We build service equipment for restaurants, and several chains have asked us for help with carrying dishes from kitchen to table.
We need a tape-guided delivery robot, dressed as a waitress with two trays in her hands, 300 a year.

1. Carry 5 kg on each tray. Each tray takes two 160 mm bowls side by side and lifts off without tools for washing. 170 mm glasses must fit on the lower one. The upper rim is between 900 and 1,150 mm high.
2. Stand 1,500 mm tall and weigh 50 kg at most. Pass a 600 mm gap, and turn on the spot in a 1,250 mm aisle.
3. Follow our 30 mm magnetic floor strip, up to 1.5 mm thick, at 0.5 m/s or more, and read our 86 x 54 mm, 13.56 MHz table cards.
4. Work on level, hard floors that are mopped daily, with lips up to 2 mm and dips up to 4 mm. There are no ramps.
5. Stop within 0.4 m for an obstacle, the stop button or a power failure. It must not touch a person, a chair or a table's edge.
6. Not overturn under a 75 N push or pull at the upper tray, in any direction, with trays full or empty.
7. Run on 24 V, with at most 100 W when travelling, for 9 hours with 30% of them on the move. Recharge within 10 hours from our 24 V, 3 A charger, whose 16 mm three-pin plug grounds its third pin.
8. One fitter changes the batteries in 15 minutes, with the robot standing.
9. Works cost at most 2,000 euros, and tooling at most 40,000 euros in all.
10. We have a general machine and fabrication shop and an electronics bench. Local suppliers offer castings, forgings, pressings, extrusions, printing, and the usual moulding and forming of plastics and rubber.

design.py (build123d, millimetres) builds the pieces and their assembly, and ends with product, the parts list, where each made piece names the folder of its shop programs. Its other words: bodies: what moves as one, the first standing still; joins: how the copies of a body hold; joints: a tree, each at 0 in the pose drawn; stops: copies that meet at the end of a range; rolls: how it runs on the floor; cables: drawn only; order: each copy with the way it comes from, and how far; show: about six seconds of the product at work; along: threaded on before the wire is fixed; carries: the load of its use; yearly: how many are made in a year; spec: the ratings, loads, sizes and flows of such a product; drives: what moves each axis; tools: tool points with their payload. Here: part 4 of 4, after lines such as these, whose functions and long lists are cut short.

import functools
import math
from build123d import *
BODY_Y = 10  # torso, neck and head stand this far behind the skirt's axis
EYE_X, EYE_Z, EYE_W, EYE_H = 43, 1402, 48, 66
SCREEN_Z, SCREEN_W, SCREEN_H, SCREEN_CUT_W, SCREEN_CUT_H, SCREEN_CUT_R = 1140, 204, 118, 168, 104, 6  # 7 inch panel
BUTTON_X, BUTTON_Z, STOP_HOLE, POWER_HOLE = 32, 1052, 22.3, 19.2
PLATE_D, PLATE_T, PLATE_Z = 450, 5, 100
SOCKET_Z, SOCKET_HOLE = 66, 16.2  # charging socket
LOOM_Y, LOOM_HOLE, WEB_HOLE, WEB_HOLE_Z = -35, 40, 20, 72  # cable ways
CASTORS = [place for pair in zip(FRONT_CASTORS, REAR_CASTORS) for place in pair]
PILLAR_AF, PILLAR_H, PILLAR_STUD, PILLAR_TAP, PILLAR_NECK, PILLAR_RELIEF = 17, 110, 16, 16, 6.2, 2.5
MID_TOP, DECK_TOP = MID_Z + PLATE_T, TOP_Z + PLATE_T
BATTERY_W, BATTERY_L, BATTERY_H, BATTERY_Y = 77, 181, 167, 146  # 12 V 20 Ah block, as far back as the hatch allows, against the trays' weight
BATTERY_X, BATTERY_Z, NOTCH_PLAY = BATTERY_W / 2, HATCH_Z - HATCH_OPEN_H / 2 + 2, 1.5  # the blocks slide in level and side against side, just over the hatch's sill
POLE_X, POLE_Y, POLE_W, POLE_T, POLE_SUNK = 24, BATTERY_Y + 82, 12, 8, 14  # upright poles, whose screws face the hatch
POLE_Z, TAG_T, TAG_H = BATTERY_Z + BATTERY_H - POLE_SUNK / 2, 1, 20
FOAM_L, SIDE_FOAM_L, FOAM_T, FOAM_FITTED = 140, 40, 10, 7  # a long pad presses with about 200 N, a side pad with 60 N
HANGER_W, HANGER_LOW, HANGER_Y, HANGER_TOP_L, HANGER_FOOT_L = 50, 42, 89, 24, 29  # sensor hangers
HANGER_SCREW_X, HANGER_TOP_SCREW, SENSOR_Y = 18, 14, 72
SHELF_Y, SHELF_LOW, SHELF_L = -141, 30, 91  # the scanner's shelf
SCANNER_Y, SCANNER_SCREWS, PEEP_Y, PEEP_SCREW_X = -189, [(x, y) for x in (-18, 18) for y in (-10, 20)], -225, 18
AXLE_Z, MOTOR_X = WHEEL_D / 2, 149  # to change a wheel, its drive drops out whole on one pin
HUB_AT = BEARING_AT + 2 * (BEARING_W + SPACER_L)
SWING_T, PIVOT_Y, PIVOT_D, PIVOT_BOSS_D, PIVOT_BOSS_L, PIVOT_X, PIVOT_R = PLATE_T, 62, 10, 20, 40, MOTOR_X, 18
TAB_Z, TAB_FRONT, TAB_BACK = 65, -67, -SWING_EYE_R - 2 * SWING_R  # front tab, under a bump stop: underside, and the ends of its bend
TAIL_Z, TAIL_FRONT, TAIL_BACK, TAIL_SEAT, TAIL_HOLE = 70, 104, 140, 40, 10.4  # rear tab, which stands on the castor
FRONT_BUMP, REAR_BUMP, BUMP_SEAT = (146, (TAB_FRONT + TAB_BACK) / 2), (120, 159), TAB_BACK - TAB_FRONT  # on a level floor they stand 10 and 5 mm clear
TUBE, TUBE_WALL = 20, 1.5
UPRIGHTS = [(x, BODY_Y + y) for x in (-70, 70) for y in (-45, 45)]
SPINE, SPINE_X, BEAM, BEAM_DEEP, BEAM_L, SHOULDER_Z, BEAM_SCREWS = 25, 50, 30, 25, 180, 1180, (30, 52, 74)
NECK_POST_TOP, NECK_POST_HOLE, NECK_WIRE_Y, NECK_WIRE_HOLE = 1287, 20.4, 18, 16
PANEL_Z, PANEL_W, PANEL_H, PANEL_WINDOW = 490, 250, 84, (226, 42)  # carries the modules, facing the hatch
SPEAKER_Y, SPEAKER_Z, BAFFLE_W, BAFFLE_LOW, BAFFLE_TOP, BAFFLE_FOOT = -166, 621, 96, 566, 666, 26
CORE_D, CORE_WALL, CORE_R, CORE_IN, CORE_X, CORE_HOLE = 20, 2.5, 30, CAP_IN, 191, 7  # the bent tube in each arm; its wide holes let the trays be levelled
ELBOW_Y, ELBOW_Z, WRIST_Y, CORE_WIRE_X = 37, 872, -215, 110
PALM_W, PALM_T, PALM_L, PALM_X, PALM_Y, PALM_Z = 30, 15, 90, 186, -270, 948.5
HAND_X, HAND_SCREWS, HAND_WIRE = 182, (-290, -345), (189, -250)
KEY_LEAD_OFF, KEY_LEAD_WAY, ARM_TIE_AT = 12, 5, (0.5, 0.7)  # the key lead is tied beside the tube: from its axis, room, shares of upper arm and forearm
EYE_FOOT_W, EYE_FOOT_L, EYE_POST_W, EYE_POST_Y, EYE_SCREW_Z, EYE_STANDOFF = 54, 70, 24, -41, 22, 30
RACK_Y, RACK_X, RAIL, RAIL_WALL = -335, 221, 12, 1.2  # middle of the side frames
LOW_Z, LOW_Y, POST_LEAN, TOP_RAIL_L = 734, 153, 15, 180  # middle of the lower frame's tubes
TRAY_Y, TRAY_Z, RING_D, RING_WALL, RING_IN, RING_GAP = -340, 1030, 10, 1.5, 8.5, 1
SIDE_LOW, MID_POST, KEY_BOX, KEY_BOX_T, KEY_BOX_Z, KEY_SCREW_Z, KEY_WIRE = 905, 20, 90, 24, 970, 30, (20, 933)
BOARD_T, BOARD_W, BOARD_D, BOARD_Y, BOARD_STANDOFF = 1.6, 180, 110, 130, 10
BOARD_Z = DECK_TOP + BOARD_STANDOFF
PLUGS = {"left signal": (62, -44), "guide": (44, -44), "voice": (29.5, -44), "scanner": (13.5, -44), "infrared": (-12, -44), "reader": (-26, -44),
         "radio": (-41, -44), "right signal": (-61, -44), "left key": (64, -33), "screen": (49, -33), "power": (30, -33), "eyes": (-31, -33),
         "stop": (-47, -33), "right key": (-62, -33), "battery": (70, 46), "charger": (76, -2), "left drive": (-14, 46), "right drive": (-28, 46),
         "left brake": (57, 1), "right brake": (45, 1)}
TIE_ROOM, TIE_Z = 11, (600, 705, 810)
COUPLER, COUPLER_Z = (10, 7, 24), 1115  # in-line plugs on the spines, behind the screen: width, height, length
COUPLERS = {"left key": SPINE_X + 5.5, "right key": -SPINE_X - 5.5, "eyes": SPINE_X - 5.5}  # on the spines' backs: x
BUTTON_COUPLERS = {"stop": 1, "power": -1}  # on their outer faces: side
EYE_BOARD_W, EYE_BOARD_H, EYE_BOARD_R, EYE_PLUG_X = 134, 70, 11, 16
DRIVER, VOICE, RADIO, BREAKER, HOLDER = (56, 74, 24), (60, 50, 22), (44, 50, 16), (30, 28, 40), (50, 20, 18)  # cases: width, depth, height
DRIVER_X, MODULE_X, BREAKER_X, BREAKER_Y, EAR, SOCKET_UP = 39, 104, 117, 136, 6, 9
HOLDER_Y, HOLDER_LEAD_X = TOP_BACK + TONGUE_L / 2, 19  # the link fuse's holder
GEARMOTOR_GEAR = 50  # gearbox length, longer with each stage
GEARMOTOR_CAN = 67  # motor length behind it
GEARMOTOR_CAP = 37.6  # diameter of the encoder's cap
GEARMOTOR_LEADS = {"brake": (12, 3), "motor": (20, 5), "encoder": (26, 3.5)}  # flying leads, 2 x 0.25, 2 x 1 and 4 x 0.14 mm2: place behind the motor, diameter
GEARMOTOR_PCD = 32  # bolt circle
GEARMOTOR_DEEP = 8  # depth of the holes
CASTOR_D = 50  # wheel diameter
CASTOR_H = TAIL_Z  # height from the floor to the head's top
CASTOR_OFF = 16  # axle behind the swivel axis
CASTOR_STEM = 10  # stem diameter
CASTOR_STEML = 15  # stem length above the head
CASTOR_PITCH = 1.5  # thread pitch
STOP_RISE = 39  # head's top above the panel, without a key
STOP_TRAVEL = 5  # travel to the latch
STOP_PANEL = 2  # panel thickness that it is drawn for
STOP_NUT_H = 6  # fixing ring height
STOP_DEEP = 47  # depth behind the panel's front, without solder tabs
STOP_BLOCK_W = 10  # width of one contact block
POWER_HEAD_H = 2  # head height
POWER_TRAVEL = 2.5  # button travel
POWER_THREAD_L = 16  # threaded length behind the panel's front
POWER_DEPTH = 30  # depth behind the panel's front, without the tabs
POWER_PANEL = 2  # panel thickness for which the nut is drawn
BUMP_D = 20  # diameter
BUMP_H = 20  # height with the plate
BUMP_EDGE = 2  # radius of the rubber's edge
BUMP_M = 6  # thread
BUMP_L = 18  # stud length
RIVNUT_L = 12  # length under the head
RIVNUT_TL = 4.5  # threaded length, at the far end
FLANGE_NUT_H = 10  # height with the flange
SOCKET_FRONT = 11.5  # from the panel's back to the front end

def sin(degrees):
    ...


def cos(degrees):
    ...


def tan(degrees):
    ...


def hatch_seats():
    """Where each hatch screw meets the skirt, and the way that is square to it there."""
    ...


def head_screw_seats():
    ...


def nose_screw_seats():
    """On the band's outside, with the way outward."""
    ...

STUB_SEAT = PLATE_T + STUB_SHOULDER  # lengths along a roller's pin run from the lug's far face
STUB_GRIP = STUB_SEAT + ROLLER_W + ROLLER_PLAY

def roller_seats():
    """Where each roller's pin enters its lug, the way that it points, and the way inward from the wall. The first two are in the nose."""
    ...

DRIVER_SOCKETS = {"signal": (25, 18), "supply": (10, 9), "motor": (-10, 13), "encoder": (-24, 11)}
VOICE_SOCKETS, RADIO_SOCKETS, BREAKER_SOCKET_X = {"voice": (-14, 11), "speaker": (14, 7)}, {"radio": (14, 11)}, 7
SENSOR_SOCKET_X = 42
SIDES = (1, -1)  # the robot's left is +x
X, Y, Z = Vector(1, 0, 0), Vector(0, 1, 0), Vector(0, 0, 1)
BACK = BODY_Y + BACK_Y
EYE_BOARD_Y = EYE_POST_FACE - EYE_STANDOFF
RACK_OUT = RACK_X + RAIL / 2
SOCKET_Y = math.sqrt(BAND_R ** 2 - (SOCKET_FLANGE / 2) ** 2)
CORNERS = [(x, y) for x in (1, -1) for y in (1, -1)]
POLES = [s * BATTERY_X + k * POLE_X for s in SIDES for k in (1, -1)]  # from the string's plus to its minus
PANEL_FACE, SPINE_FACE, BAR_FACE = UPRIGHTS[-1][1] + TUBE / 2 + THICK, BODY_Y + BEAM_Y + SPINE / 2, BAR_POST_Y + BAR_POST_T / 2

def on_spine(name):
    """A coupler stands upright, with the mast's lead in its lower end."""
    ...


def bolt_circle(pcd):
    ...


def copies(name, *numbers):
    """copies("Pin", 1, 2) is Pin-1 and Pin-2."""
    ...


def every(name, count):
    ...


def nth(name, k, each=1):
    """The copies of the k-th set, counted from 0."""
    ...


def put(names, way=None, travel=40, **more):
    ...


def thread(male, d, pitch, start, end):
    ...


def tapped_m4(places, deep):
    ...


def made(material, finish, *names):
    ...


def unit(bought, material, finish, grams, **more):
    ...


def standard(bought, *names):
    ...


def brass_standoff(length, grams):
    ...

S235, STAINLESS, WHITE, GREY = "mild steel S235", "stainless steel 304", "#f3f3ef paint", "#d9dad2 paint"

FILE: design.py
GEARMOTOR = "planetary gear motor 42 mm, 24 V, 110 rpm, 2.7 N m, encoder, spring-applied brake 24 V 2 W giving 1.5 N m at the output, flying leads 2 x 1 mm2"
CASTOR = "swivel castor with stem M10 x 15, 50 x 18 rubber, trail 16, 40 kg"
BUMP_STOP = "rubber stop with stud 20 x 20, M6 x 18"
LINK = "screw-down blade fuse holder 32 V 30 A with flexible leads 2.5 mm2 and a 20 A fuse"
SPEAKER = "full-range loudspeaker 78 x 78 x 34, 8 ohm, 10 W"
STOP = "emergency stop button 22 mm, 40 mm head, twist release, 2 NC"
POWER = "panel push button 19 mm, latching, flush, 5 A, lit 12 V"
SOCKET = "GX aviation connector, 16 mm panel socket, 3 pins, 125 V, 7 A"
PIECES = {
    **made("PA6", WHITE, "Skirt", "Torso", "Head"),
    **made("ABS", WHITE, "Hatch", "Left inner arm", "Left outer arm", "Right inner arm", "Right outer arm"),
    **made("acrylic", "#0b0b0e plastic", "Visor"),
    **made("resin", "#ff1e32 plastic", "Left eye", "Right eye"),
    **made("resin", "#0b0b0e plastic", "Left pupil", "Right pupil"),
    **made(S235, GREY, "Bottom plate", "Band", "Nose", "Castor stool", "Clevis", "Bar post"),
    **made(S235, "dark grey paint", "Top deck", "Upright", "Waist plate", "Spine", "Shoulder beam", "Neck post", "Module panel", "Speaker bracket",
           "Battery cradle", "Battery strap", "Battery bar", "Side clamp", "Palm"),
    **made("steel E355+N", "dark grey paint", "Left arm core", "Right arm core"),  # 355 MPa, for guests who lean on the trays
    **made(S235, "zinc steel", "Pivot boss", "Shoulder cap", "Left swing arm", "Right swing arm"),
    **made("free-cutting steel 11SMnPb30", "zinc steel", "Pillar", "Pivot pin"),
    **made("steel C45", "blackened steel", "Axle", "Spacer"),
    **made("aluminium 6061-T6", "aluminium", "Bearing housing", "Wheel hub", "Neck collar"),
    **made("aluminium 5052-H32", "aluminium", "Middle deck", "Sensor hanger", "Scanner shelf", "Eye bracket"),
    **made("rubber NR", "dark grey rubber", "Tyre"),
    **made("foam", "black foam", "Battery pad", "Side pad", "Arm bush"),
    **made(STAINLESS, "stainless steel", "Low rail", "Top rail", "Rack post", "Cross bar", "Side plate", "Mid post", "Hand plate", "Tray ring", "Hand sleeve"),
    **made(STAINLESS, "polished stainless steel", "Upper tray", "Lower tray"),
    **made("FR4", "green", "Controller board"),
    **made("FR4", "black", "Eye board"),
    **made(S235, GREY, "Roller lug", "Counterweight"),
    **made(STAINLESS, "stainless steel", "Roller pin"),
    **made("acetal (POM)", "black plastic", "Anti-tip roller"),
    **standard("DIN6799 4", "Roller clip"),
    **standard("ISO4762 M8x20", "Counterweight screw, thread lock"),
    **standard("ISO7045 M3x6", "Board screw", "Speaker screw", "Eye screw"),
    **standard("ISO7380 M4x6", "Nose screw", "Hanger screw", "Cradle screw"),
    **standard("ISO7380 M4x8", "Sensor screw", "Scanner screw", "Driver screw", "Module screw", "Touch key screw"),
    **standard("ISO7380 M4x16", "Hatch screw", "Screen screw"),
    **standard("ISO4762 M5x12", "Housing screw", "Bar screw", "Strap screw"),
    **standard("ISO4762 M4x10", "Wheel screw", "Neck screw"),
    **standard("CLINCH M3", "Infrared nut", "Speaker nut", "Eye nut"),
    **standard("BEARING 6901", "Bearing inner ring", "Bearing outer ring"),
    # Medium threadlocker goes on the castors' stems, the bump stops and the screws of the drives, mast, shoulders, hands and collar.
    **{name: {"bought": size} for name, size in {
        "Nose nut": "CLINCH M4", "Motor screw": "ISO4762 M4x45", "Set screw": "ISO4026 M6x8", "Collar screw": "ISO4026 M6x12", "Waist screw": "ISO4762 M5x20",
        "Mast screw": "ISO4762 M8x16", "Pillar nut": "ISO7040 M8", "Shoulder screw": "ISO4762 M6x35", "Hand screw": "ISO7380 M6x55", "Hand nut": "ISO4032 M6",
        "Head screw": "ISO7380 M4x10", "Infrared screw": "ISO7045 M3x8", "Pivot clip": "DIN6799 8", "Clevis dowel": "ISO2338 5x8"}.items()},
    **{name: unit("blind rivet nut M4, flat head, sheet 3-5, steel", "zinc steel", "zinc steel", 1.6,
                  threads=[thread(False, 4, 0.7, (0, 0, RIVNUT_TL - RIVNUT_L), (0, 0, -RIVNUT_L))]) for name in ("Hatch nut", "Screen nut")},
    "Lock nut": unit("serrated flange nut M10, class 8, zinc plated, DIN 6923", "steel, class 8", "zinc steel", 13,
                     threads=[thread(False, CASTOR_STEM, CASTOR_PITCH, (0, 0, 0), (0, 0, FLANGE_NUT_H))]),
    "Pole screw": unit("socket cap screw M5 x 10 with captive spring and plain washers", "zinc steel", "zinc steel", 4.2, threads=[thread(True, 5, 0.8, (0, 0, 0), (0, 0, -7.8))]),
    "Bump stop": unit(BUMP_STOP, "zinc steel", "zinc steel", 8.5, threads=[thread(True, BUMP_M, 1, (0, 0, 0), (0, 0, BUMP_L))]),
    "Bump pad": unit(BUMP_STOP, "rubber", "black rubber", 6.7),
    "Waist washer": unit("aluminium round spacer M5 x 8, plain, outside 15", "aluminium", "aluminium", 3.3),
    "Hand washer": unit("thick washer M6, 17 x 3, DIN 7349, stainless", STAINLESS, "stainless steel", 4.6),
    "Visor tape": unit("double-sided acrylic foam tape 9 x 0.6, black, cut from the roll", "foam", "black foam", 3),
    "Hem seal": unit("self-adhesive EPDM sponge strip 20 x 7, cut from the roll", "foam", "grey foam", 28),
    **{name: unit("ABS strip 12 x 1, cut from the roll", "abs", "#f3f3ef plastic", 22, flexible=True) for name in ("Left seam strip", "Right seam strip")},
    "Key coupler": unit("latching wire-to-wire plug pair, 3 ways, 2 mm pitch, 2 A, on an adhesive base", "pa6", "white plastic", 2),
    "Eye coupler": unit("latching wire-to-wire plug pair, 2 ways, 2 mm pitch, 2 A, on an adhesive base", "pa6", "white plastic", 1.6),
    "Stop coupler": unit("latching wire-to-wire plug pair, 4 ways, 2 mm pitch, 2 A, on an adhesive base", "pa6", "white plastic", 2.4),
    "Power coupler": unit("latching wire-to-wire plug pair, 5 ways, 2 mm pitch, 3 A, on an adhesive base", "pa6", "white plastic", 2.8),
    "Rail plug": unit("ribbed end plug for tube 12 x 12 x 1-1.5", "polyethylene", "grey plastic", 0.6),
    "Post plug": unit("ribbed end plug for tube 20 x 20 x 1-2", "polyethylene", "grey plastic", 1.6),
    "Gearbox": unit(GEARMOTOR, "steel and zinc", "steel", 350, threads=tapped_m4([tuple(p.position)[:2] for p in bolt_circle(GEARMOTOR_PCD)], -GEARMOTOR_DEEP)),
    "Motor": unit(GEARMOTOR, "zinc steel", "grey zinc steel", 440),
    "Gearbox shaft": unit(GEARMOTOR, "steel C45", "steel", 11.8),
    "Castor plate": unit(CASTOR, "zinc steel", "zinc steel", 37, threads=[thread(True, CASTOR_STEM, CASTOR_PITCH, (0, 0, 0), (0, 0, CASTOR_STEML))]),
    "Castor fork": unit(CASTOR, "zinc steel", "zinc steel", 57),
    "Castor wheel": unit(CASTOR, "rubber", "grey", 32),
    "Pivot bush": unit("flanged plain bush 10 x 12 x 10, flange 18, plastic", "filled pa6 with solid lubricant", "dark grey plastic", 0.71),
    "Key": unit("parallel key DIN6885 A 4 x 4 x 12, steel C45", "steel C45", "bright steel", 1.4),
    "Circlip": unit("bore circlip DIN 472 24 x 1.2, groove 25.2 x 1.3", "spring steel", "blackened spring steel", 1.4, flexible=True),
    "Wheel washer": unit("large or penny washer M4, 16 x 1.2, zinc steel", "mild steel", "zinc steel", 1.76),
    "Board standoff": brass_standoff(BOARD_STANDOFF, 2.2),
    "Eye standoff": brass_standoff(EYE_STANDOFF, 6.7),
    "Web grommet": unit("rubber grommet for a 20 mm hole, 20 x 15, 2 mm panel", "rubber", "black rubber", 2, flexible=True),
    "Deck grommet": unit("rubber grommet for a 40 mm hole, 40 x 32, 5 mm panel", "rubber", "black rubber", 7, flexible=True),
    **{name: unit("cable tie 4.8 x 160, nylon", "pa6", "black plastic", 1, flexible=True) for name in ("Cable tie", "Arm tie")},
    "Battery": unit("sealed lead-acid battery 12 V 20 Ah, 181 x 77 x 167, upright M5 poles", "abs and lead", "black plastic", 6200,
                    threads=[thread(False, 5, 0.8, *((x, POLE_Y - BATTERY_Y - deep, POLE_Z - BATTERY_Z) for deep in (0, POLE_T))) for x in (-POLE_X, POLE_X)]),
    "Fuse holder": unit(LINK, "pa6", "black plastic", 30),
    "Link fuse": unit(LINK, "pa6", "yellow plastic", 1.5),
    "Ring terminal": unit("insulated crimp ring terminal M5, 2.5 mm2", "tinned copper", "tin", 2),
    "Motor driver": unit("DC motor driver module 24 V 7 A, 40 V at most, H-bridge with soft start, enable input, driving and braking current limits, encoder pass-through", "aluminium", "black anodised aluminium", 110),
    "Voice player": unit("MP3 voice player module with amplifier 12 V 10 W, serial control", "abs", "grey plastic", 55),
    "Radio": unit("433 MHz serial radio module 5 V 0.1 W with aerial", "aluminium", "aluminium", 50),
    "Main breaker": unit("surface-mount circuit breaker and main switch 24 V 15 A", "pa6", "black plastic", 70),
    "Guide sensor": unit("magnetic guide sensor 16 points, 24 V 1 W, RS-485", "aluminium", "black anodised aluminium", 140, threads=tapped_m4([(s * HANGER_SCREW_X, 0) for s in SIDES], -8)),
    "Card reader": unit("RFID card reader 13.56 MHz, 24 V 1.5 W, RS-485", "abs", "grey plastic", 110, threads=tapped_m4([(s * HANGER_SCREW_X, 0) for s in SIDES], -8)),
    "Laser scanner": unit("laser obstacle scanner 3 m, 24 V 3 W, two zone outputs", "pc", "black plastic", 230, threads=tapped_m4(SCANNER_SCREWS, 8)),
    "Infrared sensor": unit("infrared proximity sensor 5 V 0.1 W, 800 mm", "abs", "black plastic", 8),
    "Touch key": unit("touch key panel 90 x 90, 12 V 0.5 W", "abs and glass", "#23232e plastic", 150, threads=tapped_m4([(0, s * KEY_SCREW_Z) for s in SIDES], 8)),
    "Touch screen": unit("7 inch panel-mount touch screen 12 V 4 W, RS-485", "abs and glass", "black plastic", 480),
    "Speaker frame": unit(SPEAKER, "zinc steel", "zinc steel", 112),
    "Speaker magnet": unit(SPEAKER, "hard ferrite", "black ferrite", 62),
    "Speaker cone": unit(SPEAKER, "paper", "black paper", 3, flexible=True),
    "Speaker terminals": unit(SPEAKER, "tinned brass on fibre board", "tin", 0.5),
    "Stop button": unit(STOP, "pa6", "black plastic", 14, threads=[thread(True, 22, 1.5, (0, 0, -13), (0, 0, -0.5))]),
    "Stop button head": unit(STOP, "pa6", "red plastic", 14),
    "Stop button nut": unit(STOP, "pa6", "grey plastic", 4, threads=[thread(False, 22, 1.5, (0, 0, -STOP_PANEL - STOP_NUT_H), (0, 0, -STOP_PANEL))]),
    "Stop button contacts": unit(STOP, "pa6", "grey plastic", 17),
    "Power button": unit(POWER, STAINLESS, "stainless steel", 21.6, threads=[thread(True, 19, 1, (0, 0, 0), (0, 0, -POWER_THREAD_L))]),
    "Power button cap": unit(POWER, STAINLESS, "stainless steel", 3.6),
    "Power button nut": unit(POWER, "nickel brass", "nickel", 4.2, threads=[thread(False, 19, 1, (0, 0, -POWER_PANEL), (0, 0, -POWER_PANEL - 3))]),
    "Charging socket": unit(SOCKET, "zinc alloy, nickel plated", "nickel", 9.6, threads=[thread(True, 16, 1, (0, 0, 0), (0, 0, SOCKET_FRONT))]),
    "Charging socket insert": unit(SOCKET, "phenolic", "black plastic", 1.2),
    "Charging socket pins": unit(SOCKET, "brass, silver plated", "brass", 1.4),
    "Charging socket nut": unit(SOCKET, "brass, nickel plated", "nickel", 1.4, threads=[thread(False, 16, 1, (0, 0, 2), (0, 0, 4))]),
    "Scarf": unit("neckerchief 500 x 500, polyester", "fabric", "#f08c1c fabric", 20),
}
PIECES["Pillar"]["threads"] = [thread(True, 8, 1.25, (0, 0, -PILLAR_RELIEF), (0, 0, -PILLAR_STUD)), thread(False, 8, 1.25, (0, 0, PILLAR_H), (0, 0, PILLAR_H - PILLAR_TAP))]


def swing_to(bump, z):
    """The angle at which the swing arm's tab, with its top at z, meets the far edge of that bump stop."""
    reach, rise = abs(bump[1] - PIVOT_Y) + BUMP_D / 2 - BUMP_EDGE, PLATE_Z - BUMP_H - AXLE_Z
    return round(math.copysign(math.degrees(math.atan2(rise, reach) - math.asin((z - AXLE_Z) / math.hypot(reach, rise))), bump[1] - PIVOT_Y), 2)

SWING_RANGE = [swing_to(FRONT_BUMP, TAB_Z + SWING_T), swing_to(REAR_BUMP, TAIL_Z + SWING_T)]  # from wheel up to wheel down
BODIES, JOINTS, JOINS, STOPS, DRIVES, DRIVE_ORDER, ARM_ORDER = {"frame": ["Bottom plate-1"]}, [], [], [], [], [], []
for k, (s, side) in enumerate(zip(SIDES, ("left", "right"))):
    def one(name):
        return f"{name}-{k + 1}"

    out, swing_arm, swing, wheel = s * X, f"{side.title()} swing arm-1", f"{side} swing", f"{side} wheel"
    inner_rings, outer_rings, spacers, bushes = (nth(name, k, 2) for name in ("Bearing inner ring", "Bearing outer ring", "Spacer", "Pivot bush"))
    front_castor, rear_castor = ([f"Castor {name}-{2 * k + n}" for name in ("plate", "fork", "wheel")] for n in (1, 2))
    bump_stops, bump_pads, dowels = (nth(name, k, 2) for name in ("Bump stop", "Bump pad", "Clevis dowel"))
    BODIES[swing] = [swing_arm, *map(one, ("Pivot boss", "Bearing housing", "Gearbox", "Motor", "Circlip", "Lock nut")), rear_castor[0], *bushes, *outer_rings,
                     *nth("Housing screw", k, 4), *nth("Motor screw", k, 4)]
    BODIES[wheel] = [*map(one, ("Gearbox shaft", "Axle", "Set screw", "Key", "Wheel hub", "Tyre", "Wheel washer", "Wheel screw")), *inner_rings, *spacers]
    JOINTS += [{"name": f"{side} suspension", "type": "hinge", "on": "frame", "moves": swing, "at": [s * PIVOT_X, PIVOT_Y, AXLE_Z], "axis": [1, 0, 0], "range": SWING_RANGE,
                "holds_by": "load"},  # a balance beam: the floor under its two wheels sets it
               {"name": wheel, "type": "hinge", "on": swing, "moves": wheel, "at": [s * (MOTOR_X + HUB_AT), 0, AXLE_Z], "axis": [1, 0, 0]}]
    STOPS += [{"joint": f"{side} suspension", "at": end, "between": [swing_arm, pad]} for end, pad in zip(SWING_RANGE, bump_pads)]
    DRIVES.append({"joint": wheel, "by": [one("Gearbox"), one("Gearbox shaft")], "rated": 2.7, "peak": 5.4, "speed": 600, "brake": True})  # the driver limits the current to twice the rated
    core, inner_arm, outer_arm, strip = (f"{side.title()} {name}-1" for name in ("arm core", "inner arm", "outer arm", "seam strip"))
    upper_sleeves, lower_sleeves = nth("Hand sleeve", k, 2), nth("Hand sleeve", k + 2, 2)
    JOINS += [[one("Clevis"), "Bottom plate-1", "weld"], [one("Pivot boss"), swing_arm, "weld"], [one("Tyre"), one("Wheel hub"), "overmould"], *([bush, one("Pivot boss"), "press"] for bush in bushes),
              *([race, one("Bearing housing"), "press"] for race in outer_rings), *([race, one("Axle"), "press"] for race in inner_rings),
              [one("Castor stool"), "Bottom plate-1", "weld"], *([dowel, one("Clevis"), "press"] for dowel in dowels),
              [one("Palm"), core, "weld"], [one("Arm bush"), inner_arm, "glue"], *([tie, core, "tie"] for tie in nth("Arm tie", k, 2)),
              [strip, inner_arm, "glue"], [outer_arm, strip, "glue"], [outer_arm, inner_arm, "glue"],
              *([boss, holder, "glue"] for boss in upper_sleeves + lower_sleeves for holder in (one("Palm"), inner_arm)),
              *([pad, stop, "glue"] for pad, stop in zip(bump_pads, bump_stops)), [one("Side pad"), one("Side clamp"), "glue"],
              [one("Bar post"), "Bottom plate-1", "weld"], [one("Key coupler"), one("Spine"), "glue"],
              [f"{side.title()} eye-1", "Visor-1", "glue"], [f"{side.title()} pupil-1", f"{side.title()} eye-1", "glue"],
              *([post, rail, "weld"] for post in nth("Rack post", k, 2) for rail in (one("Low rail"), one("Top rail"))),
              *([bar, one("Low rail"), "weld"] for bar in copies("Cross bar", 1, 2)),
              *([bar, post, "weld"] for bar, post in zip(copies("Cross bar", 3, 4), nth("Rack post", k, 2))),
              *([one("Hand plate"), bar, "weld"] for bar in copies("Cross bar", 3, 4)),
              [one("Side plate"), one("Top rail"), "weld"], [one("Mid post"), one("Side plate"), "weld"], [one("Mid post"), one("Low rail"), "weld"],
              ["Tray ring-1", one("Top rail"), "weld"], [one("Spine"), "Waist plate-1", "weld"], [one("Spine"), "Shoulder beam-1", "weld"],
              ["Lower tray-1", one("Cross bar"), "rests"], [one("Post plug"), one("Mid post"), "press"],
              *([end, one("Low rail"), "press"] for end in nth("Rail plug", k, 2)), *([end, one("Top rail"), "press"] for end in nth("Rail plug", k + 2, 2)),
              [one("Infrared nut"), "Scanner shelf-1", "press"], [one("Eye nut"), "Eye bracket-1", "press"]]
    DRIVE_ORDER += [
        {"group": f"{side} lever", "steps": [put(swing_arm), put(one("Pivot boss"), out, 50), put(bushes[0], -out, 20), put(bushes[1], out, 20)]},
        {"group": f"{side} tread", "steps": [put(one("Wheel hub")), put(one("Tyre"), out)]},  # it is moulded round the hub, not slid on
        {"group": f"{side} drive", "steps": [
            put(one("Bearing housing")), put([inner_rings[1], outer_rings[1]], -out), put(spacers[0], -out), put([inner_rings[0], outer_rings[0]], -out),
            put(one("Circlip"), -out), put(one("Axle"), -out, 70), put([one("Gearbox"), one("Motor"), one("Gearbox shaft")], -out),
            put(nth("Motor screw", k, 4), out, 80), put(one("Set screw"), -Z), put(f"@{side} lever", -out, 170), put(nth("Housing screw", k, 4), -out, 20),
            put(spacers[1], out), put(one("Key"), -Z, 10), put(f"@{side} tread", out), put(one("Wheel washer"), out), put(one("Wheel screw"), out),
            put(rear_castor, -Z), put(one("Lock nut"), Z)]},
        put(front_castor, -Z, 90), *(put([stop, pad], -Z, 120) for stop, pad in zip(bump_stops, bump_pads)),
        put(f"@{side} drive", -Z, 130), put(one("Pivot pin"), -out, 60), put(one("Pivot clip"), -Z)]
    ARM_ORDER += [{"group": f"{side} arm", "steps": [put(core), put(one("Palm"), -Y), put(one("Arm bush"), -out, 150), put(nth("Arm tie", k, 2), in_place="tied"),
                                                     put(inner_arm, -out, 200), put(strip, out), put(outer_arm, out, 60), put(upper_sleeves, Z), put(lower_sleeves, -Z)]},
                  put(f"@{side} arm", out, 170), put(one("Shoulder cap"), path=[[0, 30, 0], [-30 * s, 0, -30], [0, 120, 0]]),  # through the screen's opening
                  put(nth("Shoulder screw", k, 3), Y, 130)]

CASTOR_CARRIERS = ("frame", "left swing", "frame", "right swing")
for k, (x, y) in enumerate(CASTORS):
    fork, wheel = f"Castor fork-{k + 1}", f"Castor wheel-{k + 1}"
    BODIES[f"castor fork {k + 1}"], BODIES[f"castor wheel {k + 1}"] = [fork], [wheel]
    JOINTS += [{"name": f"castor swivel {k + 1}", "type": "hinge", "on": CASTOR_CARRIERS[k], "moves": f"castor fork {k + 1}", "at": [x, y, CASTOR_H], "axis": [0, 0, 1]},
               {"name": f"castor wheel {k + 1}", "type": "hinge", "on": f"castor fork {k + 1}", "moves": f"castor wheel {k + 1}", "at": [x, y + CASTOR_OFF, CASTOR_D / 2], "axis": [1, 0, 0]}]
    JOINS += [*([f"Upright-{k + 1}", end, "weld"] for end in ("Top deck-1", "Waist plate-1")),
              [f"Nose nut-{k + 1}", "Band-1", "press"], [f"Speaker nut-{k + 1}", "Speaker bracket-1", "press"],
              [f"Hatch nut-{k + 1}", "Skirt-1", "crimp"], [f"Screen nut-{k + 1}", "Torso-1", "crimp"]]  # rivet nuts are upset behind the wall

LUG_ORDER, ROLLER_ORDER = {"Nose-1": [], "Band-1": []}, {"Nose-1": [], "Band-1": []}
for n, (wall, (point, way, inward)) in enumerate(zip(("Nose-1", "Nose-1", "Band-1", "Band-1"), roller_seats()), 1):
    BODIES[f"anti-tip roller {n}"] = [f"Anti-tip roller-{n}"]
    JOINTS.append({"name": f"anti-tip roller {n}", "type": "hinge", "on": "frame", "moves": f"anti-tip roller {n}", "at": list(point + way * (STUB_SEAT + STUB_GRIP) / 2), "axis": list(way)})
    JOINS += [[f"Roller pin-{n}", f"Roller lug-{n}", "weld"], [f"Roller lug-{n}", wall, "weld"]]  # the pin by TIG with 309L wire, on the side away from the roller
    LUG_ORDER[wall] += [{"group": f"lug {n}", "steps": [put(f"Roller lug-{n}"), put(f"Roller pin-{n}", -Z, 10)]}, put(f"@lug {n}", inward, 20)]
    ROLLER_ORDER[wall] += [put(f"Anti-tip roller-{n}", way, 14), put(f"Roller clip-{n}", Z, 10)]

BODIES["stop head"], BODIES["power cap"] = ["Stop button head-1"], ["Power button cap-1"]
JOINTS += [{"name": "stop", "type": "slide", "on": "frame", "moves": "stop head", "at": [BUTTON_X, BACK + STOP_RISE, BUTTON_Z], "axis": [0, -1, 0], "range": [0, STOP_TRAVEL]},
           {"name": "power", "type": "slide", "on": "frame", "moves": "power cap", "at": [-BUTTON_X, BACK + POWER_HEAD_H, BUTTON_Z], "axis": [0, -1, 0], "range": [0, POWER_TRAVEL]}]
# Welds are MIG on the chassis and mast, and TIG on the rack. The head lifts off whole, with its collar, eye board and visor.
JOINS += [["Band-1", "Bottom plate-1", "weld"], ["Neck post-1", "Shoulder beam-1", "weld"], ["Hem seal-1", "Band-1", "glue"], ["Eye coupler-1", "Spine-1", "glue"],
          ["Stop coupler-1", "Spine-1", "glue"], ["Power coupler-1", "Spine-2", "glue"], ["Battery pad-2", "Battery strap-1", "glue"],
          *(["Module panel-1", upright, "weld"] for upright in copies("Upright", 2, 4)),
          *(["Speaker bracket-1", upright, "weld"] for upright in copies("Upright", 1, 3)), ["Battery pad-1", "Battery bar-1", "glue"],
          ["Visor tape-1", "Head-1", "glue"], ["Visor-1", "Visor tape-1", "glue"],
          ["Charging socket insert-1", "Charging socket-1", "crimp"], ["Upper tray-1", "Tray ring-1", "rests"],
          *([tie, "Upright-4", "tie"] for tie in every("Cable tie", 3))]

THROUGH_WAIST = [[0, -80, 0], [0, 0, -180]]
ORDER = [
    {"group": "band", "steps": [put("Band-1"), *LUG_ORDER["Band-1"], *(put(name, -way, 10) for name, (_, way) in zip(every("Nose nut", 4), nose_screw_seats()))]},
    *({"group": f"clevis {k + 1}", "steps": [put(nth("Clevis", k)), put(nth("Clevis dowel", k, 2), Z)]} for k in (0, 1)),
    put("Bottom plate-1"), put(every("Bar post", 2), Z), put(every("Castor stool", 2), -Z), put("@clevis 1", -Z), put("@clevis 2", -Z), put("@band", -Z, 110),
    put("Hem seal-1", Z), *ROLLER_ORDER["Band-1"],
    put(nth("Pillar", 0, 4), Z), put(every("Pillar nut", 4), -Z, 100), put("Deck grommet-1", Z, 15), *DRIVE_ORDER,
    {"group": "guide sensor", "steps": [put("Sensor hanger-1"), put("Web grommet-1", Y, 10), put("Guide sensor-1", -Z), put(copies("Sensor screw", 1, 2), Z, 70)]},
    {"group": "card reader", "steps": [put("Sensor hanger-2"), put("Web grommet-2", Y, 10), put("Card reader-1", -Z), put(copies("Sensor screw", 3, 4), Z, 70)]},
    {"group": "scanner", "steps": [put("Scanner shelf-1"), put(every("Infrared nut", 2), Z), put("Web grommet-3", Y, 10), put("Laser scanner-1", Z, 80),
                                   put(every("Scanner screw", 4), -Z), put("Infrared sensor-1", -Z), put(every("Infrared screw", 2), -Z)]},
    put("@guide sensor", -Z, 100), put("@card reader", -Z, 100), put("@scanner", -Z, 100), put(every("Hanger screw", 6), -Z, 100),
    put(["Charging socket-1", "Charging socket insert-1", "Charging socket pins-1"], -Y, 20), put("Charging socket nut-1", Y, 20),
    *(step for n in (1, 2) for step in (put(f"Counterweight-{n}", -Z, 100), put(f"Counterweight screw, thread lock-{n}", Z))),
    {"group": "nose", "steps": [put("Nose-1"), *LUG_ORDER["Nose-1"], *ROLLER_ORDER["Nose-1"]]},
    put("@nose", -Y), *(put(name, way) for name, (_, way) in zip(every("Nose screw", 4), nose_screw_seats())),
    put("Battery cradle-1", Z), put(every("Cradle screw", 4), Z), put("Middle deck-1", Z), put("Deck grommet-2", Z, 15),
    put(nth("Pillar", 1, 4), Z),
    {"group": "baffle", "steps": [put("Speaker bracket-1"), put(every("Speaker nut", 4), -Y, 10)]},
    {"group": "mast", "steps": [put("Top deck-1"), put(every("Upright", 4), Z), put("@baffle", -Y), put("Module panel-1", Y), put("Waist plate-1", Z),
                                put(every("Spine", 2), Z), put("Shoulder beam-1", Z), put("Neck post-1", Z)]},
    put("@mast", Z, 100), put(every("Mast screw", 4), Z), put(copies("Deck grommet", 3, 4), Z, 15), put(every("Board standoff", 6), Z),
    put("Main breaker-1", Z), put(["Fuse holder-1", "Link fuse-1"], Z), put(nth("Module screw", 0, 4), Z), put("Controller board-1", Z), put(every("Board screw", 6), Z),
    put([*every("Motor driver", 2), "Voice player-1", "Radio-1"], Y), put(every("Driver screw", 4) + nth("Module screw", 1, 4), Y),
    put([*every("Key coupler", 2), "Eye coupler-1"], Y), put("Stop coupler-1", X), put("Power coupler-1", -X),  # the mast's loom ends in their lower halves
    put(["Speaker frame-1", "Speaker magnet-1", "Speaker cone-1", "Speaker terminals-1"], Y, 60), put(every("Speaker screw", 4), Y),
    {"group": "skirt", "steps": [put("Skirt-1"), *(put(name, way) for name, (_, way) in zip(every("Hatch nut", 4), hatch_seats()))]},
    put(every("Cable tie", 3), in_place="tied"), put("@skirt", Z, 1220), put(every("Waist washer", 4), Z), put(every("Waist screw", 4), Z),
    # The stop's contacts and the power button get their leads and plugs on the bench, before they go into the torso.
    {"group": "torso", "steps": [put("Torso-1"), put(every("Screen nut", 4), Y), put(["Stop button-1", "Stop button head-1"], Y), put("Stop button nut-1", path=THROUGH_WAIST),
                                 put("Stop button contacts-1", path=THROUGH_WAIST), put(["Power button-1", "Power button cap-1"], Y, 50), put("Power button nut-1", path=THROUGH_WAIST)]},
    put("@torso", Z, 380), *ARM_ORDER,
    {"group": "rack", "steps": [put("Low rail-1"), put(copies("Cross bar", 1, 2), -X), put("Low rail-2", -X), put(every("Rack post", 4), Z),
                                put(copies("Cross bar", 3, 4), Z), put(every("Hand plate", 2), -Z), put(every("Top rail", 2), Z),
                                put("Side plate-1", X), put("Side plate-2", -X), put("Mid post-1", X), put("Mid post-2", -X), put("Tray ring-1", Z),
                                put(copies("Rail plug", 1, 3, 5, 7), -Y), put(copies("Rail plug", 2, 4, 6, 8), Y), put(every("Post plug", 2), -Z),
                                put("Touch key-1", X), put("Touch key-2", -X), put(nth("Touch key screw", 0, 2), -X), put(nth("Touch key screw", 1, 2), X)]},
    put("@rack", Z, 20), put(every("Hand screw", 4), -Z, 60), put(every("Hand washer", 4), Z), put(every("Hand nut", 4), Z),
    {"group": "eye post", "steps": [put("Eye bracket-1"), put(every("Eye nut", 2), Y, 10)]},
    {"group": "visor", "steps": [put("Visor-1"), put(["Left eye-1", "Right eye-1"], -Y), put(["Left pupil-1", "Right pupil-1"], -Y)]},
    {"group": "head", "steps": [put("Neck collar-1"), put("Collar screw-1", -Y), put("@eye post", Z), put(every("Neck screw", 4), Z), put("Head-1", Z, 200),
                                *(put(name, way) for name, (_, way) in zip(every("Head screw", 3), head_screw_seats())),
                                put(every("Eye standoff", 2), -Y, 90), put("Eye board-1", -Y, 60), put(every("Eye screw", 2), -Y, 60),
                                put("Visor tape-1", -Y, 130), put("@visor", -Y, 130)]},
    put("@head", Z),
    # Through the screen's opening the trays are levelled at the shoulder screws and all five couplers are plugged; only then does the screen shut it.
    put("Touch screen-1", Y), put(every("Screen screw", 4), Y),
    # The batteries slide in last, through the hatch, as they are changed.
    put("Battery-1", Y, 240), put("Battery-2", Y, 240),
    *({"group": f"clamp {n}", "steps": [put(f"Side clamp-{n}"), put(f"Side pad-{n}", -s * X)]} for n, s in enumerate(SIDES, 1)),
    *(put(f"@clamp {n}", path=[[s * (FOAM_T - FOAM_FITTED + 1), 0, 0], [0, 100, 0]]) for n, s in enumerate(SIDES, 1)), put(copies("Bar screw", 3, 4), Y, 100),
    {"group": "bar", "steps": [put("Battery bar-1"), put("Battery pad-1", -Y, 70)]}, put("@bar", Y, 100), put(every("Bar screw", 2), Y, 100),
    {"group": "strap", "steps": [put("Battery strap-1"), put("Battery pad-2", -Z, 100)]},
    put("@strap", path=[[0, 0, 15], [0, 120, 0]]), put(every("Strap screw", 2), Z, 130),
    put(every("Ring terminal", 4), Y, 70), put(every("Pole screw", 4), Y, 70),
    put("Hatch-1", Y), *(put(name, way) for name, (_, way) in zip(every("Hatch screw", 4), hatch_seats())),
    put("Scarf-1", in_place="tied"), put("Lower tray-1", path=[[0, 0, 30], [0, -340, 0]]), put("Upper tray-1", Z, 60),
]


ARMPIT = (CORE_X - KEY_LEAD_OFF, BODY_Y, SHOULDER_Z - KEY_LEAD_OFF)  # the key lead's corner inside the bend of the shoulder


def lead(d, *corners, finish="black rubber", ends_on="frame"):
    """A cable through corners, each rounded to 3.3 diameters or as the arm's tube is there; its last bend is on the body it ends on."""
    radii = [CORE_R - KEY_LEAD_OFF if (abs(x), y, z) == ARMPIT else 3.3 * d for x, y, z in corners]
    corners = [Vector(c) for c in corners]
    ways = [(b - a).normalized() for a, b in zip(corners, corners[1:])]
    marks = [(corners[0], ways[0])]
    for corner, radius, before, after in zip(corners[1:], radii[1:], ways, ways[1:]):
        run = max(radius * tan(before.get_angle(after) / 2), 2 * d)
        marks += [(corner - before * run, before), (corner + after * run, after)]
    marks.append((corners[-1], ways[-1]))
    return {"d": d, "finish": finish, "through": [[ends_on if k >= len(marks) - 3 else "frame", [round(v, 1) for v in point], [round(v, 3) for v in way]]
                                                  for k, (point, way) in enumerate(marks)]}


# How high above the top deck each lead crosses it, its place in the grommets of the base, and its turn round the waist's grommet
RISE = {"left signal": 50, "right signal": 90, "left drive": 85, "right drive": 105, "left motor": 45, "right motor": 95, "left encoder": 60, "right encoder": 65,
        "guide": 70, "reader": 50, "scanner": 45, "infrared": 100, "charger": 40, "left brake": 35, "right brake": 55, "voice": 95, "radio": 90,
        "left key": 65, "screen": 70, "power": 100, "eyes": 100, "stop": 50, "right key": 95, "plus": 80, "breaker": 60, "minus": 70, "link": 50}
SHAFT = {"left motor": (12, -3), "right motor": (-12, -3), "left encoder": (6, -3), "right encoder": (-6, -3), "charger": (0, 9), "reader": (-6, 9),
         "left brake": (12, 4), "right brake": (-12, 4), "guide": (6, -11), "scanner": (0, -12), "infrared": (-6, -11)}
MAST = {"stop": -30, "left key": 30, "screen": 90, "right key": -90, "eyes": 210, "power": 150}
TOE = 4  # a lead ends this deep in its socket


def layer(name):
    return DECK_TOP + RISE[name]


def plug(name, rise=None, aside=0):
    """Up from a socket on the controller."""
    x, y = PLUGS[name]
    return (x + aside, BOARD_Y + y, BOARD_Z + BOARD_T), (x + aside, BOARD_Y + y, layer(rise or name))


def shaft_way(name, *heights):
    """A place in the grommets that lie one above another in the base."""
    return [(SHAFT[name][0], LOOM_Y + SHAFT[name][1], z) for z in (layer(name), *heights)]


def into_module(x, case, socket, z):
    """From that height up into a module on the panel."""
    return [(x + socket[0], PANEL_FACE + SOCKET_UP, high) for high in (z, PANEL_Z - case[0] / 2 + TOE)]


def up_the_mast(name):
    """From the controller under the panel, along a rear upright, and through the waist."""
    k = list(MAST).index(name)
    x, y = UPRIGHTS[-1][0] - TUBE / 2 - 3 - 5 * (k // 3), UPRIGHTS[-1][1] + 5 * (k % 3 - 1)
    return (*plug(name), (x - 14, y, layer(name)), (x - 14, y, PANEL_Z), (x, y, TIE_Z[0] - 30), (x, y, 835),
            *((9 * cos(MAST[name]), BODY_Y + 9 * sin(MAST[name]), z) for z in (880, 945)))


def at_coupler(name, *heights):
    return [tuple((on_spine(name) * Pos(0, z, COUPLER[1] / 2)).position) for z in heights]


def button_leads(name, y):
    """The mast's lead round the front of a spine to its coupler, and the button's own lead from y in a loop into the coupler's top."""
    s, (above, end) = BUTTON_COUPLERS[name], at_coupler(name, 35, COUPLER_END)
    return [lead(4, *up_the_mast(name), (s * 25, -28, 985), (s * 72, -28, 1020), *at_coupler(name, -50, -COUPLER_END)),
            lead(4, (s * BUTTON_X, y, BUTTON_Z), (s * BUTTON_X, 30, BUTTON_Z), (s * 96, 20, 1075), (s * 96, *above[1:]), above, end)]


def down_the_arm(s):
    """Under the arm's tube at the shoulder, along its inner side to the wrist, and out under the hand to the touch key."""
    key_y, beside, (hand_x, hand_y), low = RACK_Y + KEY_WIRE[0], ARMPIT[0], HAND_WIRE, PALM_Z - KEY_LEAD_OFF
    level_y = ELBOW_Y + (WRIST_Y - ELBOW_Y) * (low - ELBOW_Z) / (PALM_Z - ELBOW_Z)
    return [(s * x, y, z) for x, y, z in ((100, BODY_Y, 1150), (120, *ARMPIT[1:]), ARMPIT, (beside, ELBOW_Y, ELBOW_Z), (beside, level_y, low), (beside, WRIST_Y, low),
                                          (hand_x, hand_y + 3, low), (hand_x, hand_y - 5, 914), (204, -278, 920), (204, key_y, KEY_WIRE[1]), (RACK_OUT + TOE, key_y, KEY_WIRE[1]))]


def drive_leads(s, side):
    x, top = s * DRIVER_X, PANEL_Z - DRIVER[0] / 2 - 20
    leads = [lead(5, *plug(f"{side} drive"), *into_module(x, DRIVER, DRIVER_SOCKETS["supply"], layer(f"{side} drive"))),
             lead(4, *plug(f"{side} signal"), *into_module(x, DRIVER, DRIVER_SOCKETS["signal"], top))]
    for kind, (behind, d) in GEARMOTOR_LEADS.items():
        name, end = f"{side} {kind}", (s * (MOTOR_X - GEARMOTOR_GEAR - GEARMOTOR_CAN - behind), TOE - GEARMOTOR_CAP / 2, AXLE_Z)
        if kind in DRIVER_SOCKETS:
            way = [*into_module(x, DRIVER, DRIVER_SOCKETS[kind], layer(name))[::-1], *shaft_way(name, AXLE_Z)]
        else:
            way = [*plug(name), (s * 44, LOOM_Y, layer(name)), *shaft_way(name, 90), (end[0], LOOM_Y + SHAFT[name][1], AXLE_Z)]
        leads.append(lead(d, *way, end, ends_on=f"{side} swing"))
    return leads


PLUS, *LINK_POLES, MINUS = ((x, POLE_Y + 2.5) for x in POLES)
TAG_TOP, BREAKER_TOP, HOLDER_TOP, COUPLER_END = POLE_Z + TAG_H - 2, DECK_TOP + BREAKER[2] - TOE, DECK_TOP + HOLDER[2] - TOE, COUPLER[2] / 2 - TOE
SPEAKER_TAGS, STOP_WIRE_Y, STOP_SPLIT_Y = (SPEAKER_Y + 25, SPEAKER_Z - 31), BACK - STOP_DEEP + 8, BACK - STOP_DEEP - 19
# Rails
#   24 V battery, 12 A peak: two 12 V 20 Ah blocks, linked by two slack leads and a 20 A fuse in its holder, through the 15 A main breaker to the controller's battery plug; 2.5 mm2 leads.
#   24 V charge, 3 A: charging socket to the charger plug, with a fuse and a blocking diode. The charger's plug grounds the third pin, which holds the drives off.
#   24 V drive, 2 x 2.8 A rated, 2 x 5.6 A peak: 15 A fuse and relay on the controller to the two drive plugs; 2 x 1 mm2 to each driver.
#   24 V logic, 1.4 A: 3 A fuse, through the power button; feeds the converters, the relay's coil, both brakes, guide sensor, card reader and scanner.
#   12 V, 1.5 A, from a converter: screen, voice player, eyes, touch keys, the power button's lamp.
#   5 V, 0.4 A, from a converter: microcontroller, RS-485 transceiver, radio, infrared sensor, the drivers' inputs and the encoders.
# Loads
#   Each motor: its own 2 x 1 mm2 lead to a 10 A plug on its driver. Each encoder: a four-core lead to the same driver.
#   Enable, pulse width, direction and both encoder channels go by the driver's signal lead. The drivers start at 0.3 m/s2.
#   A gear motor gives 0.96 N m an ampere driving, but 1.6 to 2.1 braking, as the gears' losses then add. So the drivers brake with 0.75 A at most:
#   0.7 to 0.9 m/s2 loaded, rolling drag included, and 0.29 m or less from 0.65 m/s.
#   Each brake: a two-core lead to its own plug on the controller, 24 V 85 mA. The controller lifts both to travel, or to let staff push the robot.
#   Without current they close within 50 ms and give 2 x 1.5 N m down to rest: 0.86 m/s2 loaded, and 0.28 m in all. They then hold 48 N. No fan.
#   Stop button: one closed contact feeds the relay's coil and both brakes, the other both drivers' enable. The controller senses the drive rail, and finds a welded relay.
#   Stop and power button part from the loom at couplers of 4 and 5 ways, which can't be swapped; an open stop coupler is a pressed button.
#   Guide sensor, card reader, screen: RS-485, biased on the controller. Scanner, infrared sensor, touch keys: switched inputs. Radio, voice player: serial lines.
#   The scanner slows the robot 1.5 m and stops it 0.6 m ahead of the trays' edge; the infrared sensor trips 0.5 m ahead of it. A stop takes 0.3 m.
#   The controller never drives the robot backward, as nothing looks out behind.
CABLES = [
    lead(4, (*PLUS, TAG_TOP), (*PLUS, layer("plus")), (BREAKER_X + BREAKER_SOCKET_X, HOLDER_Y, layer("plus")),
         *((BREAKER_X + BREAKER_SOCKET_X, BREAKER_Y, z) for z in (layer("plus"), BREAKER_TOP)), finish="red rubber"),
    *(lead(4, (*pole, TAG_TOP), (*pole, layer("link")), *((s * HOLDER_LEAD_X, HOLDER_Y, z) for z in (layer("link"), HOLDER_TOP)), finish="blue rubber")
      for s, pole in zip(SIDES, LINK_POLES)),
    lead(4, *plug("battery", "breaker", 2.2), *((BREAKER_X - BREAKER_SOCKET_X, BREAKER_Y, z) for z in (layer("breaker"), BREAKER_TOP)), finish="red rubber"),
    lead(4, (*MINUS, TAG_TOP), (*MINUS, layer("minus")), *plug("battery", "minus", -2.2)[::-1]),
    lead(5, *plug("charger"), (5, 110, layer("charger")), *shaft_way("charger", 91), (0, 30, 91), (0, 70, WEB_HOLE_Z), (0, 130, WEB_HOLE_Z), (0, 170, SOCKET_Z),
         (0, SOCKET_Y - 11, SOCKET_Z)),
    *drive_leads(1, "left"), *drive_leads(-1, "right"),
    lead(4, *plug("guide"), *shaft_way("guide", 66), (SENSOR_SOCKET_X, -SENSOR_Y, 66), (SENSOR_SOCKET_X, -SENSOR_Y, HANGER_LOW - TOE)),
    lead(4, *plug("reader"), *shaft_way("reader", 91), (-6, 36, 91), (-SENSOR_SOCKET_X, SENSOR_Y, 64), (-SENSOR_SOCKET_X, SENSOR_Y, HANGER_LOW - TOE)),
    lead(4, *plug("scanner"), *shaft_way("scanner", WEB_HOLE_Z + 1), (0, -120, WEB_HOLE_Z), (0, SCANNER_Y + 28, WEB_HOLE_Z)),
    lead(3.5, *plug("infrared"), *shaft_way("infrared", 69), (-2, -124, 69), (0, -124, SHELF_LOW - 7), (0, PEEP_Y + 3, SHELF_LOW - 7)),
    lead(4, *plug("voice"), (66, 115, layer("voice")), *into_module(MODULE_X, VOICE, VOICE_SOCKETS["voice"], layer("voice"))),
    lead(4, *plug("radio"), (-66, 115, layer("radio")), *into_module(-MODULE_X, RADIO, RADIO_SOCKETS["radio"], layer("radio"))),
    lead(3.5, *into_module(MODULE_X, VOICE, VOICE_SOCKETS["speaker"], 435)[::-1], (100, -40, 435), (62, SPEAKER_TAGS[0], 540), (62, *SPEAKER_TAGS), (3, *SPEAKER_TAGS)),
    *(lead(3.5, *up_the_mast(name), (COUPLERS[name] * 0.4, 25, 1000), *at_coupler(name, -50, -COUPLER_END)) for name in COUPLERS),
    lead(3.5, *at_coupler("left key", COUPLER_END, 25), *down_the_arm(1)),
    lead(3.5, *at_coupler("right key", COUPLER_END, 25), *down_the_arm(-1)),
    lead(3.5, *at_coupler("eyes", COUPLER_END, 25), *((0, BODY_Y + NECK_WIRE_Y, z) for z in (1160, 1320)), (EYE_PLUG_X, 0, EYE_Z), (EYE_PLUG_X, EYE_BOARD_Y, EYE_Z)),
    *button_leads("stop", STOP_SPLIT_Y), *button_leads("power", BACK - POWER_DEPTH - TOE),
    *(lead(1.6, (BUTTON_X, STOP_SPLIT_Y, BUTTON_Z), *((BUTTON_X + s * STOP_BLOCK_W / 2, y, BUTTON_Z + k * z) for y, z in ((STOP_SPLIT_Y + 8, 28), (STOP_WIRE_Y, 28), (STOP_WIRE_Y, 16))))
      for s, k in CORNERS),  # a core to each terminal of both contacts
    # A loop of slack lets the screen be plugged in outside its opening.
    lead(4, *up_the_mast("screen"), *((0, y, z) for y, z in ((20, 1120), (48, 1120), (48, 1040), (76, 1040), (76, SCREEN_Z - 30), (BACK - 22, SCREEN_Z - 30)))),
]

product = {
    "name": "Tape-guided waitress robot",
    "yearly": 300,
    "pieces": PIECES,
    "bodies": BODIES,
    "joins": JOINS,
    "joints": JOINTS,
    "stops": STOPS,
    "drives": DRIVES,
    "rolls": {"along": [0, -1, 0], "wheels": [["left wheel", "Tyre-1"], ["right wheel", "Tyre-2"], *([f"castor wheel {n}", f"Castor wheel-{n}"] for n in (1, 2, 3, 4))]},
    "tools": [{"on": "Upper tray-1", "at": [0, TRAY_Y, TRAY_Z], "payload_kg": 5}, {"on": "Lower tray-1", "at": [0, RACK_Y, LOW_Z], "payload_kg": 5}],
    "carries": [{"on": ["Upper tray-1"], "newtons": 50}, {"on": ["Lower tray-1"], "newtons": 50}],
    "cables": CABLES,
    "order": ORDER,
    "show": [{"move": {"power": POWER_TRAVEL}, "seconds": 0.3}, {"light": True, "seconds": 0.4}, {"move": {"roll": 900}, "seconds": 2.6},
             {"move": {"roll": 800, **{f"castor swivel {n}": 180 for n in (1, 2, 3, 4)}}, "seconds": 0.8}, {"move": {"roll": 0}, "seconds": 2.2}],  # staff push it back
    "spec": {"size": [None, None, 1500], "grams": 50000, "volts": 24, "watts": 100, "run_hours": 9},
}
